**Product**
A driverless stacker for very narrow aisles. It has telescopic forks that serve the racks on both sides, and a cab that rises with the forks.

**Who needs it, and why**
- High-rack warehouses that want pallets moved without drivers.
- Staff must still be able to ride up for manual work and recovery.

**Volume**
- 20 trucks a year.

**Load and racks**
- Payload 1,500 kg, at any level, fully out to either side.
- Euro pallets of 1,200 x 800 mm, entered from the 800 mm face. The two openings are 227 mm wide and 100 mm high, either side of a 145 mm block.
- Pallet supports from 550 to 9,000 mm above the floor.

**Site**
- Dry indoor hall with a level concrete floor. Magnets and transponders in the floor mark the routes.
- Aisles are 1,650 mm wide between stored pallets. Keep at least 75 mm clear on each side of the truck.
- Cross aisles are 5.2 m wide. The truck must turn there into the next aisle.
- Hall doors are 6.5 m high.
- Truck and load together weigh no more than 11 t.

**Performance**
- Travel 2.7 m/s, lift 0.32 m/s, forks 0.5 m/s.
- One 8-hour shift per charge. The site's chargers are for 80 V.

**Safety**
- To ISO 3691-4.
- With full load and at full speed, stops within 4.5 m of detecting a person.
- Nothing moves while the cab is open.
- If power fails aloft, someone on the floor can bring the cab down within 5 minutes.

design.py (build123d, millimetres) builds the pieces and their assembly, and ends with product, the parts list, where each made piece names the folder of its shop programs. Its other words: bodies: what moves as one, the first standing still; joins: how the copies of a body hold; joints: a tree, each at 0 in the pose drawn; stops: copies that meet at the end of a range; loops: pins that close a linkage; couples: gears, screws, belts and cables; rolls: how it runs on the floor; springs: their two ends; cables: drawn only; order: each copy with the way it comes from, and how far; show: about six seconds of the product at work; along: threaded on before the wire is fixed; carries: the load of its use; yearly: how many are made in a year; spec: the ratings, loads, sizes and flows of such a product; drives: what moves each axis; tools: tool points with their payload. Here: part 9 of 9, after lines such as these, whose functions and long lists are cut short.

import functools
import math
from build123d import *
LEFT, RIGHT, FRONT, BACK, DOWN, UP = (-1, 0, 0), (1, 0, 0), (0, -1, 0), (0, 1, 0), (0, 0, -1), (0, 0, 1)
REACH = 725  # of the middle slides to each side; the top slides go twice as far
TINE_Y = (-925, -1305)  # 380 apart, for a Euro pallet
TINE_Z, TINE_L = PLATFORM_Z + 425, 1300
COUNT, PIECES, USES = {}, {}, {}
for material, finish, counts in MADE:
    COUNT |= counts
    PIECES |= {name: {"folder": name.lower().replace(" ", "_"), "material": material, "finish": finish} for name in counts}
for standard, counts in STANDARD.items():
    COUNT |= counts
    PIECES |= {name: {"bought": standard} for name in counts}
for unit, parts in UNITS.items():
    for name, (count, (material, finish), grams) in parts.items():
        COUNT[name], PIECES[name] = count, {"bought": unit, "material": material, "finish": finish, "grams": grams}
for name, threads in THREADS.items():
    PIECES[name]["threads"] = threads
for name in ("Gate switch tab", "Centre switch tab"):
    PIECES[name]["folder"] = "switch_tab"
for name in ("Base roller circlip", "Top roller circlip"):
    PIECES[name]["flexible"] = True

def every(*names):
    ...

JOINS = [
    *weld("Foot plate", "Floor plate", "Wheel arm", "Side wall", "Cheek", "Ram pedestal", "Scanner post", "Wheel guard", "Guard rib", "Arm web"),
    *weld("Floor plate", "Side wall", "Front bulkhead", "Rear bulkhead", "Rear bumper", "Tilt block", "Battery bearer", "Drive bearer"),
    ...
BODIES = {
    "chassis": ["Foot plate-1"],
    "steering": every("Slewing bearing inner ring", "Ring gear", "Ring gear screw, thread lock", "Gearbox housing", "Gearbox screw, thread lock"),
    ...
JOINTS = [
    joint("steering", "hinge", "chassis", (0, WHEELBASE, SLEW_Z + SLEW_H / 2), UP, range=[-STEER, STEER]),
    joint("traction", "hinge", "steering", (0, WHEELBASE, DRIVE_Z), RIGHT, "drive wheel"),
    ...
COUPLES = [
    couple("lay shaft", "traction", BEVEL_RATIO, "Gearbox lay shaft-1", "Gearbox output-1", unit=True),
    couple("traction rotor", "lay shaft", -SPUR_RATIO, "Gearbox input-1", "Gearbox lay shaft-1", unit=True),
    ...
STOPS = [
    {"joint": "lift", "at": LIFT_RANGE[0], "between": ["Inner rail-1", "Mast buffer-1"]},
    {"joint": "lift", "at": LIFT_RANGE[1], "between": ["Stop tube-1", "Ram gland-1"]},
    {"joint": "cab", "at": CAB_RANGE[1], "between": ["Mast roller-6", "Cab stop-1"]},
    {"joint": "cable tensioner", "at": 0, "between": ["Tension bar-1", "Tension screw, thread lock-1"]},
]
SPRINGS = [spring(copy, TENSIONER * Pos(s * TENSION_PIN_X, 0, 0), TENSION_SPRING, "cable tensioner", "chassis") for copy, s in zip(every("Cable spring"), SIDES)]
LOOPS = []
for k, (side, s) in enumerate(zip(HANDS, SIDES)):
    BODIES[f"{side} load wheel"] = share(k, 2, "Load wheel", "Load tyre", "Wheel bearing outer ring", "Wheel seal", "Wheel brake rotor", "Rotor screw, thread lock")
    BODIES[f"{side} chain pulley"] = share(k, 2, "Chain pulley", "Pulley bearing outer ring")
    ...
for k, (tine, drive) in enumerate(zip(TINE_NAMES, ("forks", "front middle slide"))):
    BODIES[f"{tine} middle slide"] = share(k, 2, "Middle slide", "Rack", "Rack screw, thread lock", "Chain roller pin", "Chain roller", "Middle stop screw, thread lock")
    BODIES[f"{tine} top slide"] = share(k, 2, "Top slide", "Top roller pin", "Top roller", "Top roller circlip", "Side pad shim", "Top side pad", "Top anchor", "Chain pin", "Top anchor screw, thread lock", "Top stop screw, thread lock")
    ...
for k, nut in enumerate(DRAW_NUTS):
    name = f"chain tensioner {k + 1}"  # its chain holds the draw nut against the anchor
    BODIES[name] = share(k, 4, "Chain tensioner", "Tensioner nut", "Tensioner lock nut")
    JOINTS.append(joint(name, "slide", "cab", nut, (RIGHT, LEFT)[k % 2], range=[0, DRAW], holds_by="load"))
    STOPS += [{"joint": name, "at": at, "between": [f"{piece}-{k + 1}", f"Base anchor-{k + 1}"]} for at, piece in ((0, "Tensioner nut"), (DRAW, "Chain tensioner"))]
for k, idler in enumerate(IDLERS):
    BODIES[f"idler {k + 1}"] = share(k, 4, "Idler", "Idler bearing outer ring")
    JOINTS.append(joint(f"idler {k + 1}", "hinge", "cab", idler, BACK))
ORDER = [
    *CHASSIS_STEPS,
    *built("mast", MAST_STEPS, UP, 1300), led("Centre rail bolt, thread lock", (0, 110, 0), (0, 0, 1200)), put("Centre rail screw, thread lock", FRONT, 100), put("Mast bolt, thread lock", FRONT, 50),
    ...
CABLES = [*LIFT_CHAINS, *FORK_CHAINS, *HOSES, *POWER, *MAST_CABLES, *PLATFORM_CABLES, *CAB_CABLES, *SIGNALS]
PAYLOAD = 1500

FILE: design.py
product = {
    "name": "Driverless very-narrow-aisle stacker with telescopic forks",
    "yearly": 20,
    "pieces": PIECES,
    "bodies": BODIES,
    "joins": JOINS,
    "joints": JOINTS,
    "stops": STOPS,
    "loops": LOOPS,
    "couples": COUPLES,
    "springs": SPRINGS,
    "rolls": {"along": FRONT, "wheels": [["left load wheel", "Load tyre-1"], ["right load wheel", "Load tyre-2"], ["traction", "Drive tyre-1"]], "driven_by": "traction"},
    "drives": [
        {"joint": "traction", "by": ["Traction motor-1", "Traction rotor-1"], "rated": 590, "peak": 1400, "speed": 775, "brake": True, "with": "steering"},
        {"joint": "steering", "by": ["Steering motor-1", "Steering motor shaft-1"], "rated": 800, "peak": 1200, "speed": 45},
        {"joint": "lift", "by": ["Ram tube-1", "Ram rod-1"], "rated": 76000, "peak": 85000, "speed": 160, "brake": True},  # both rams together, at 86 and 96 bar; the seat valve is the brake
        {"joint": "forks", "by": ["Fork motor-1", "Fork motor shaft-1"], "rated": 3800, "peak": 4400, "speed": 250, "brake": True},  # both middle slides together; the limiter slips at the peak
    ],
    "tools": [{"on": f"Top slide-{k + 1}", "at": [-2 * REACH, y, TINE_Z], "payload_kg": PAYLOAD / 2} for k, y in enumerate(TINE_Y)],
    "carries": [{"on": every("Top slide"), "newtons": round(9.81 * PAYLOAD)}],
    "cables": CABLES,
    "order": ORDER,
    "show": [
        {"move": {"forks": REACH}, "seconds": 1},
        {"move": {"lift": -1000}, "seconds": 1},
        {"move": {"traction": 400}, "seconds": 1},
        {"move": {"steering": 45}, "seconds": 0.4},
        {"move": {"steering": 0, "lift": 1500}, "seconds": 1.5},
        {"move": {"forks": 2 * REACH}, "seconds": 1},
        {"move": {"lift": 1550}, "seconds": 0.3},
        {"move": {"forks": REACH}, "seconds": 1},
    ],
    "spec": {"grams": 8100000, "volts": 80, "watts": 5000, "run_hours": 8, "loads": [{"in": tube, "bar": 180} for tube in every("Ram tube")]},
}
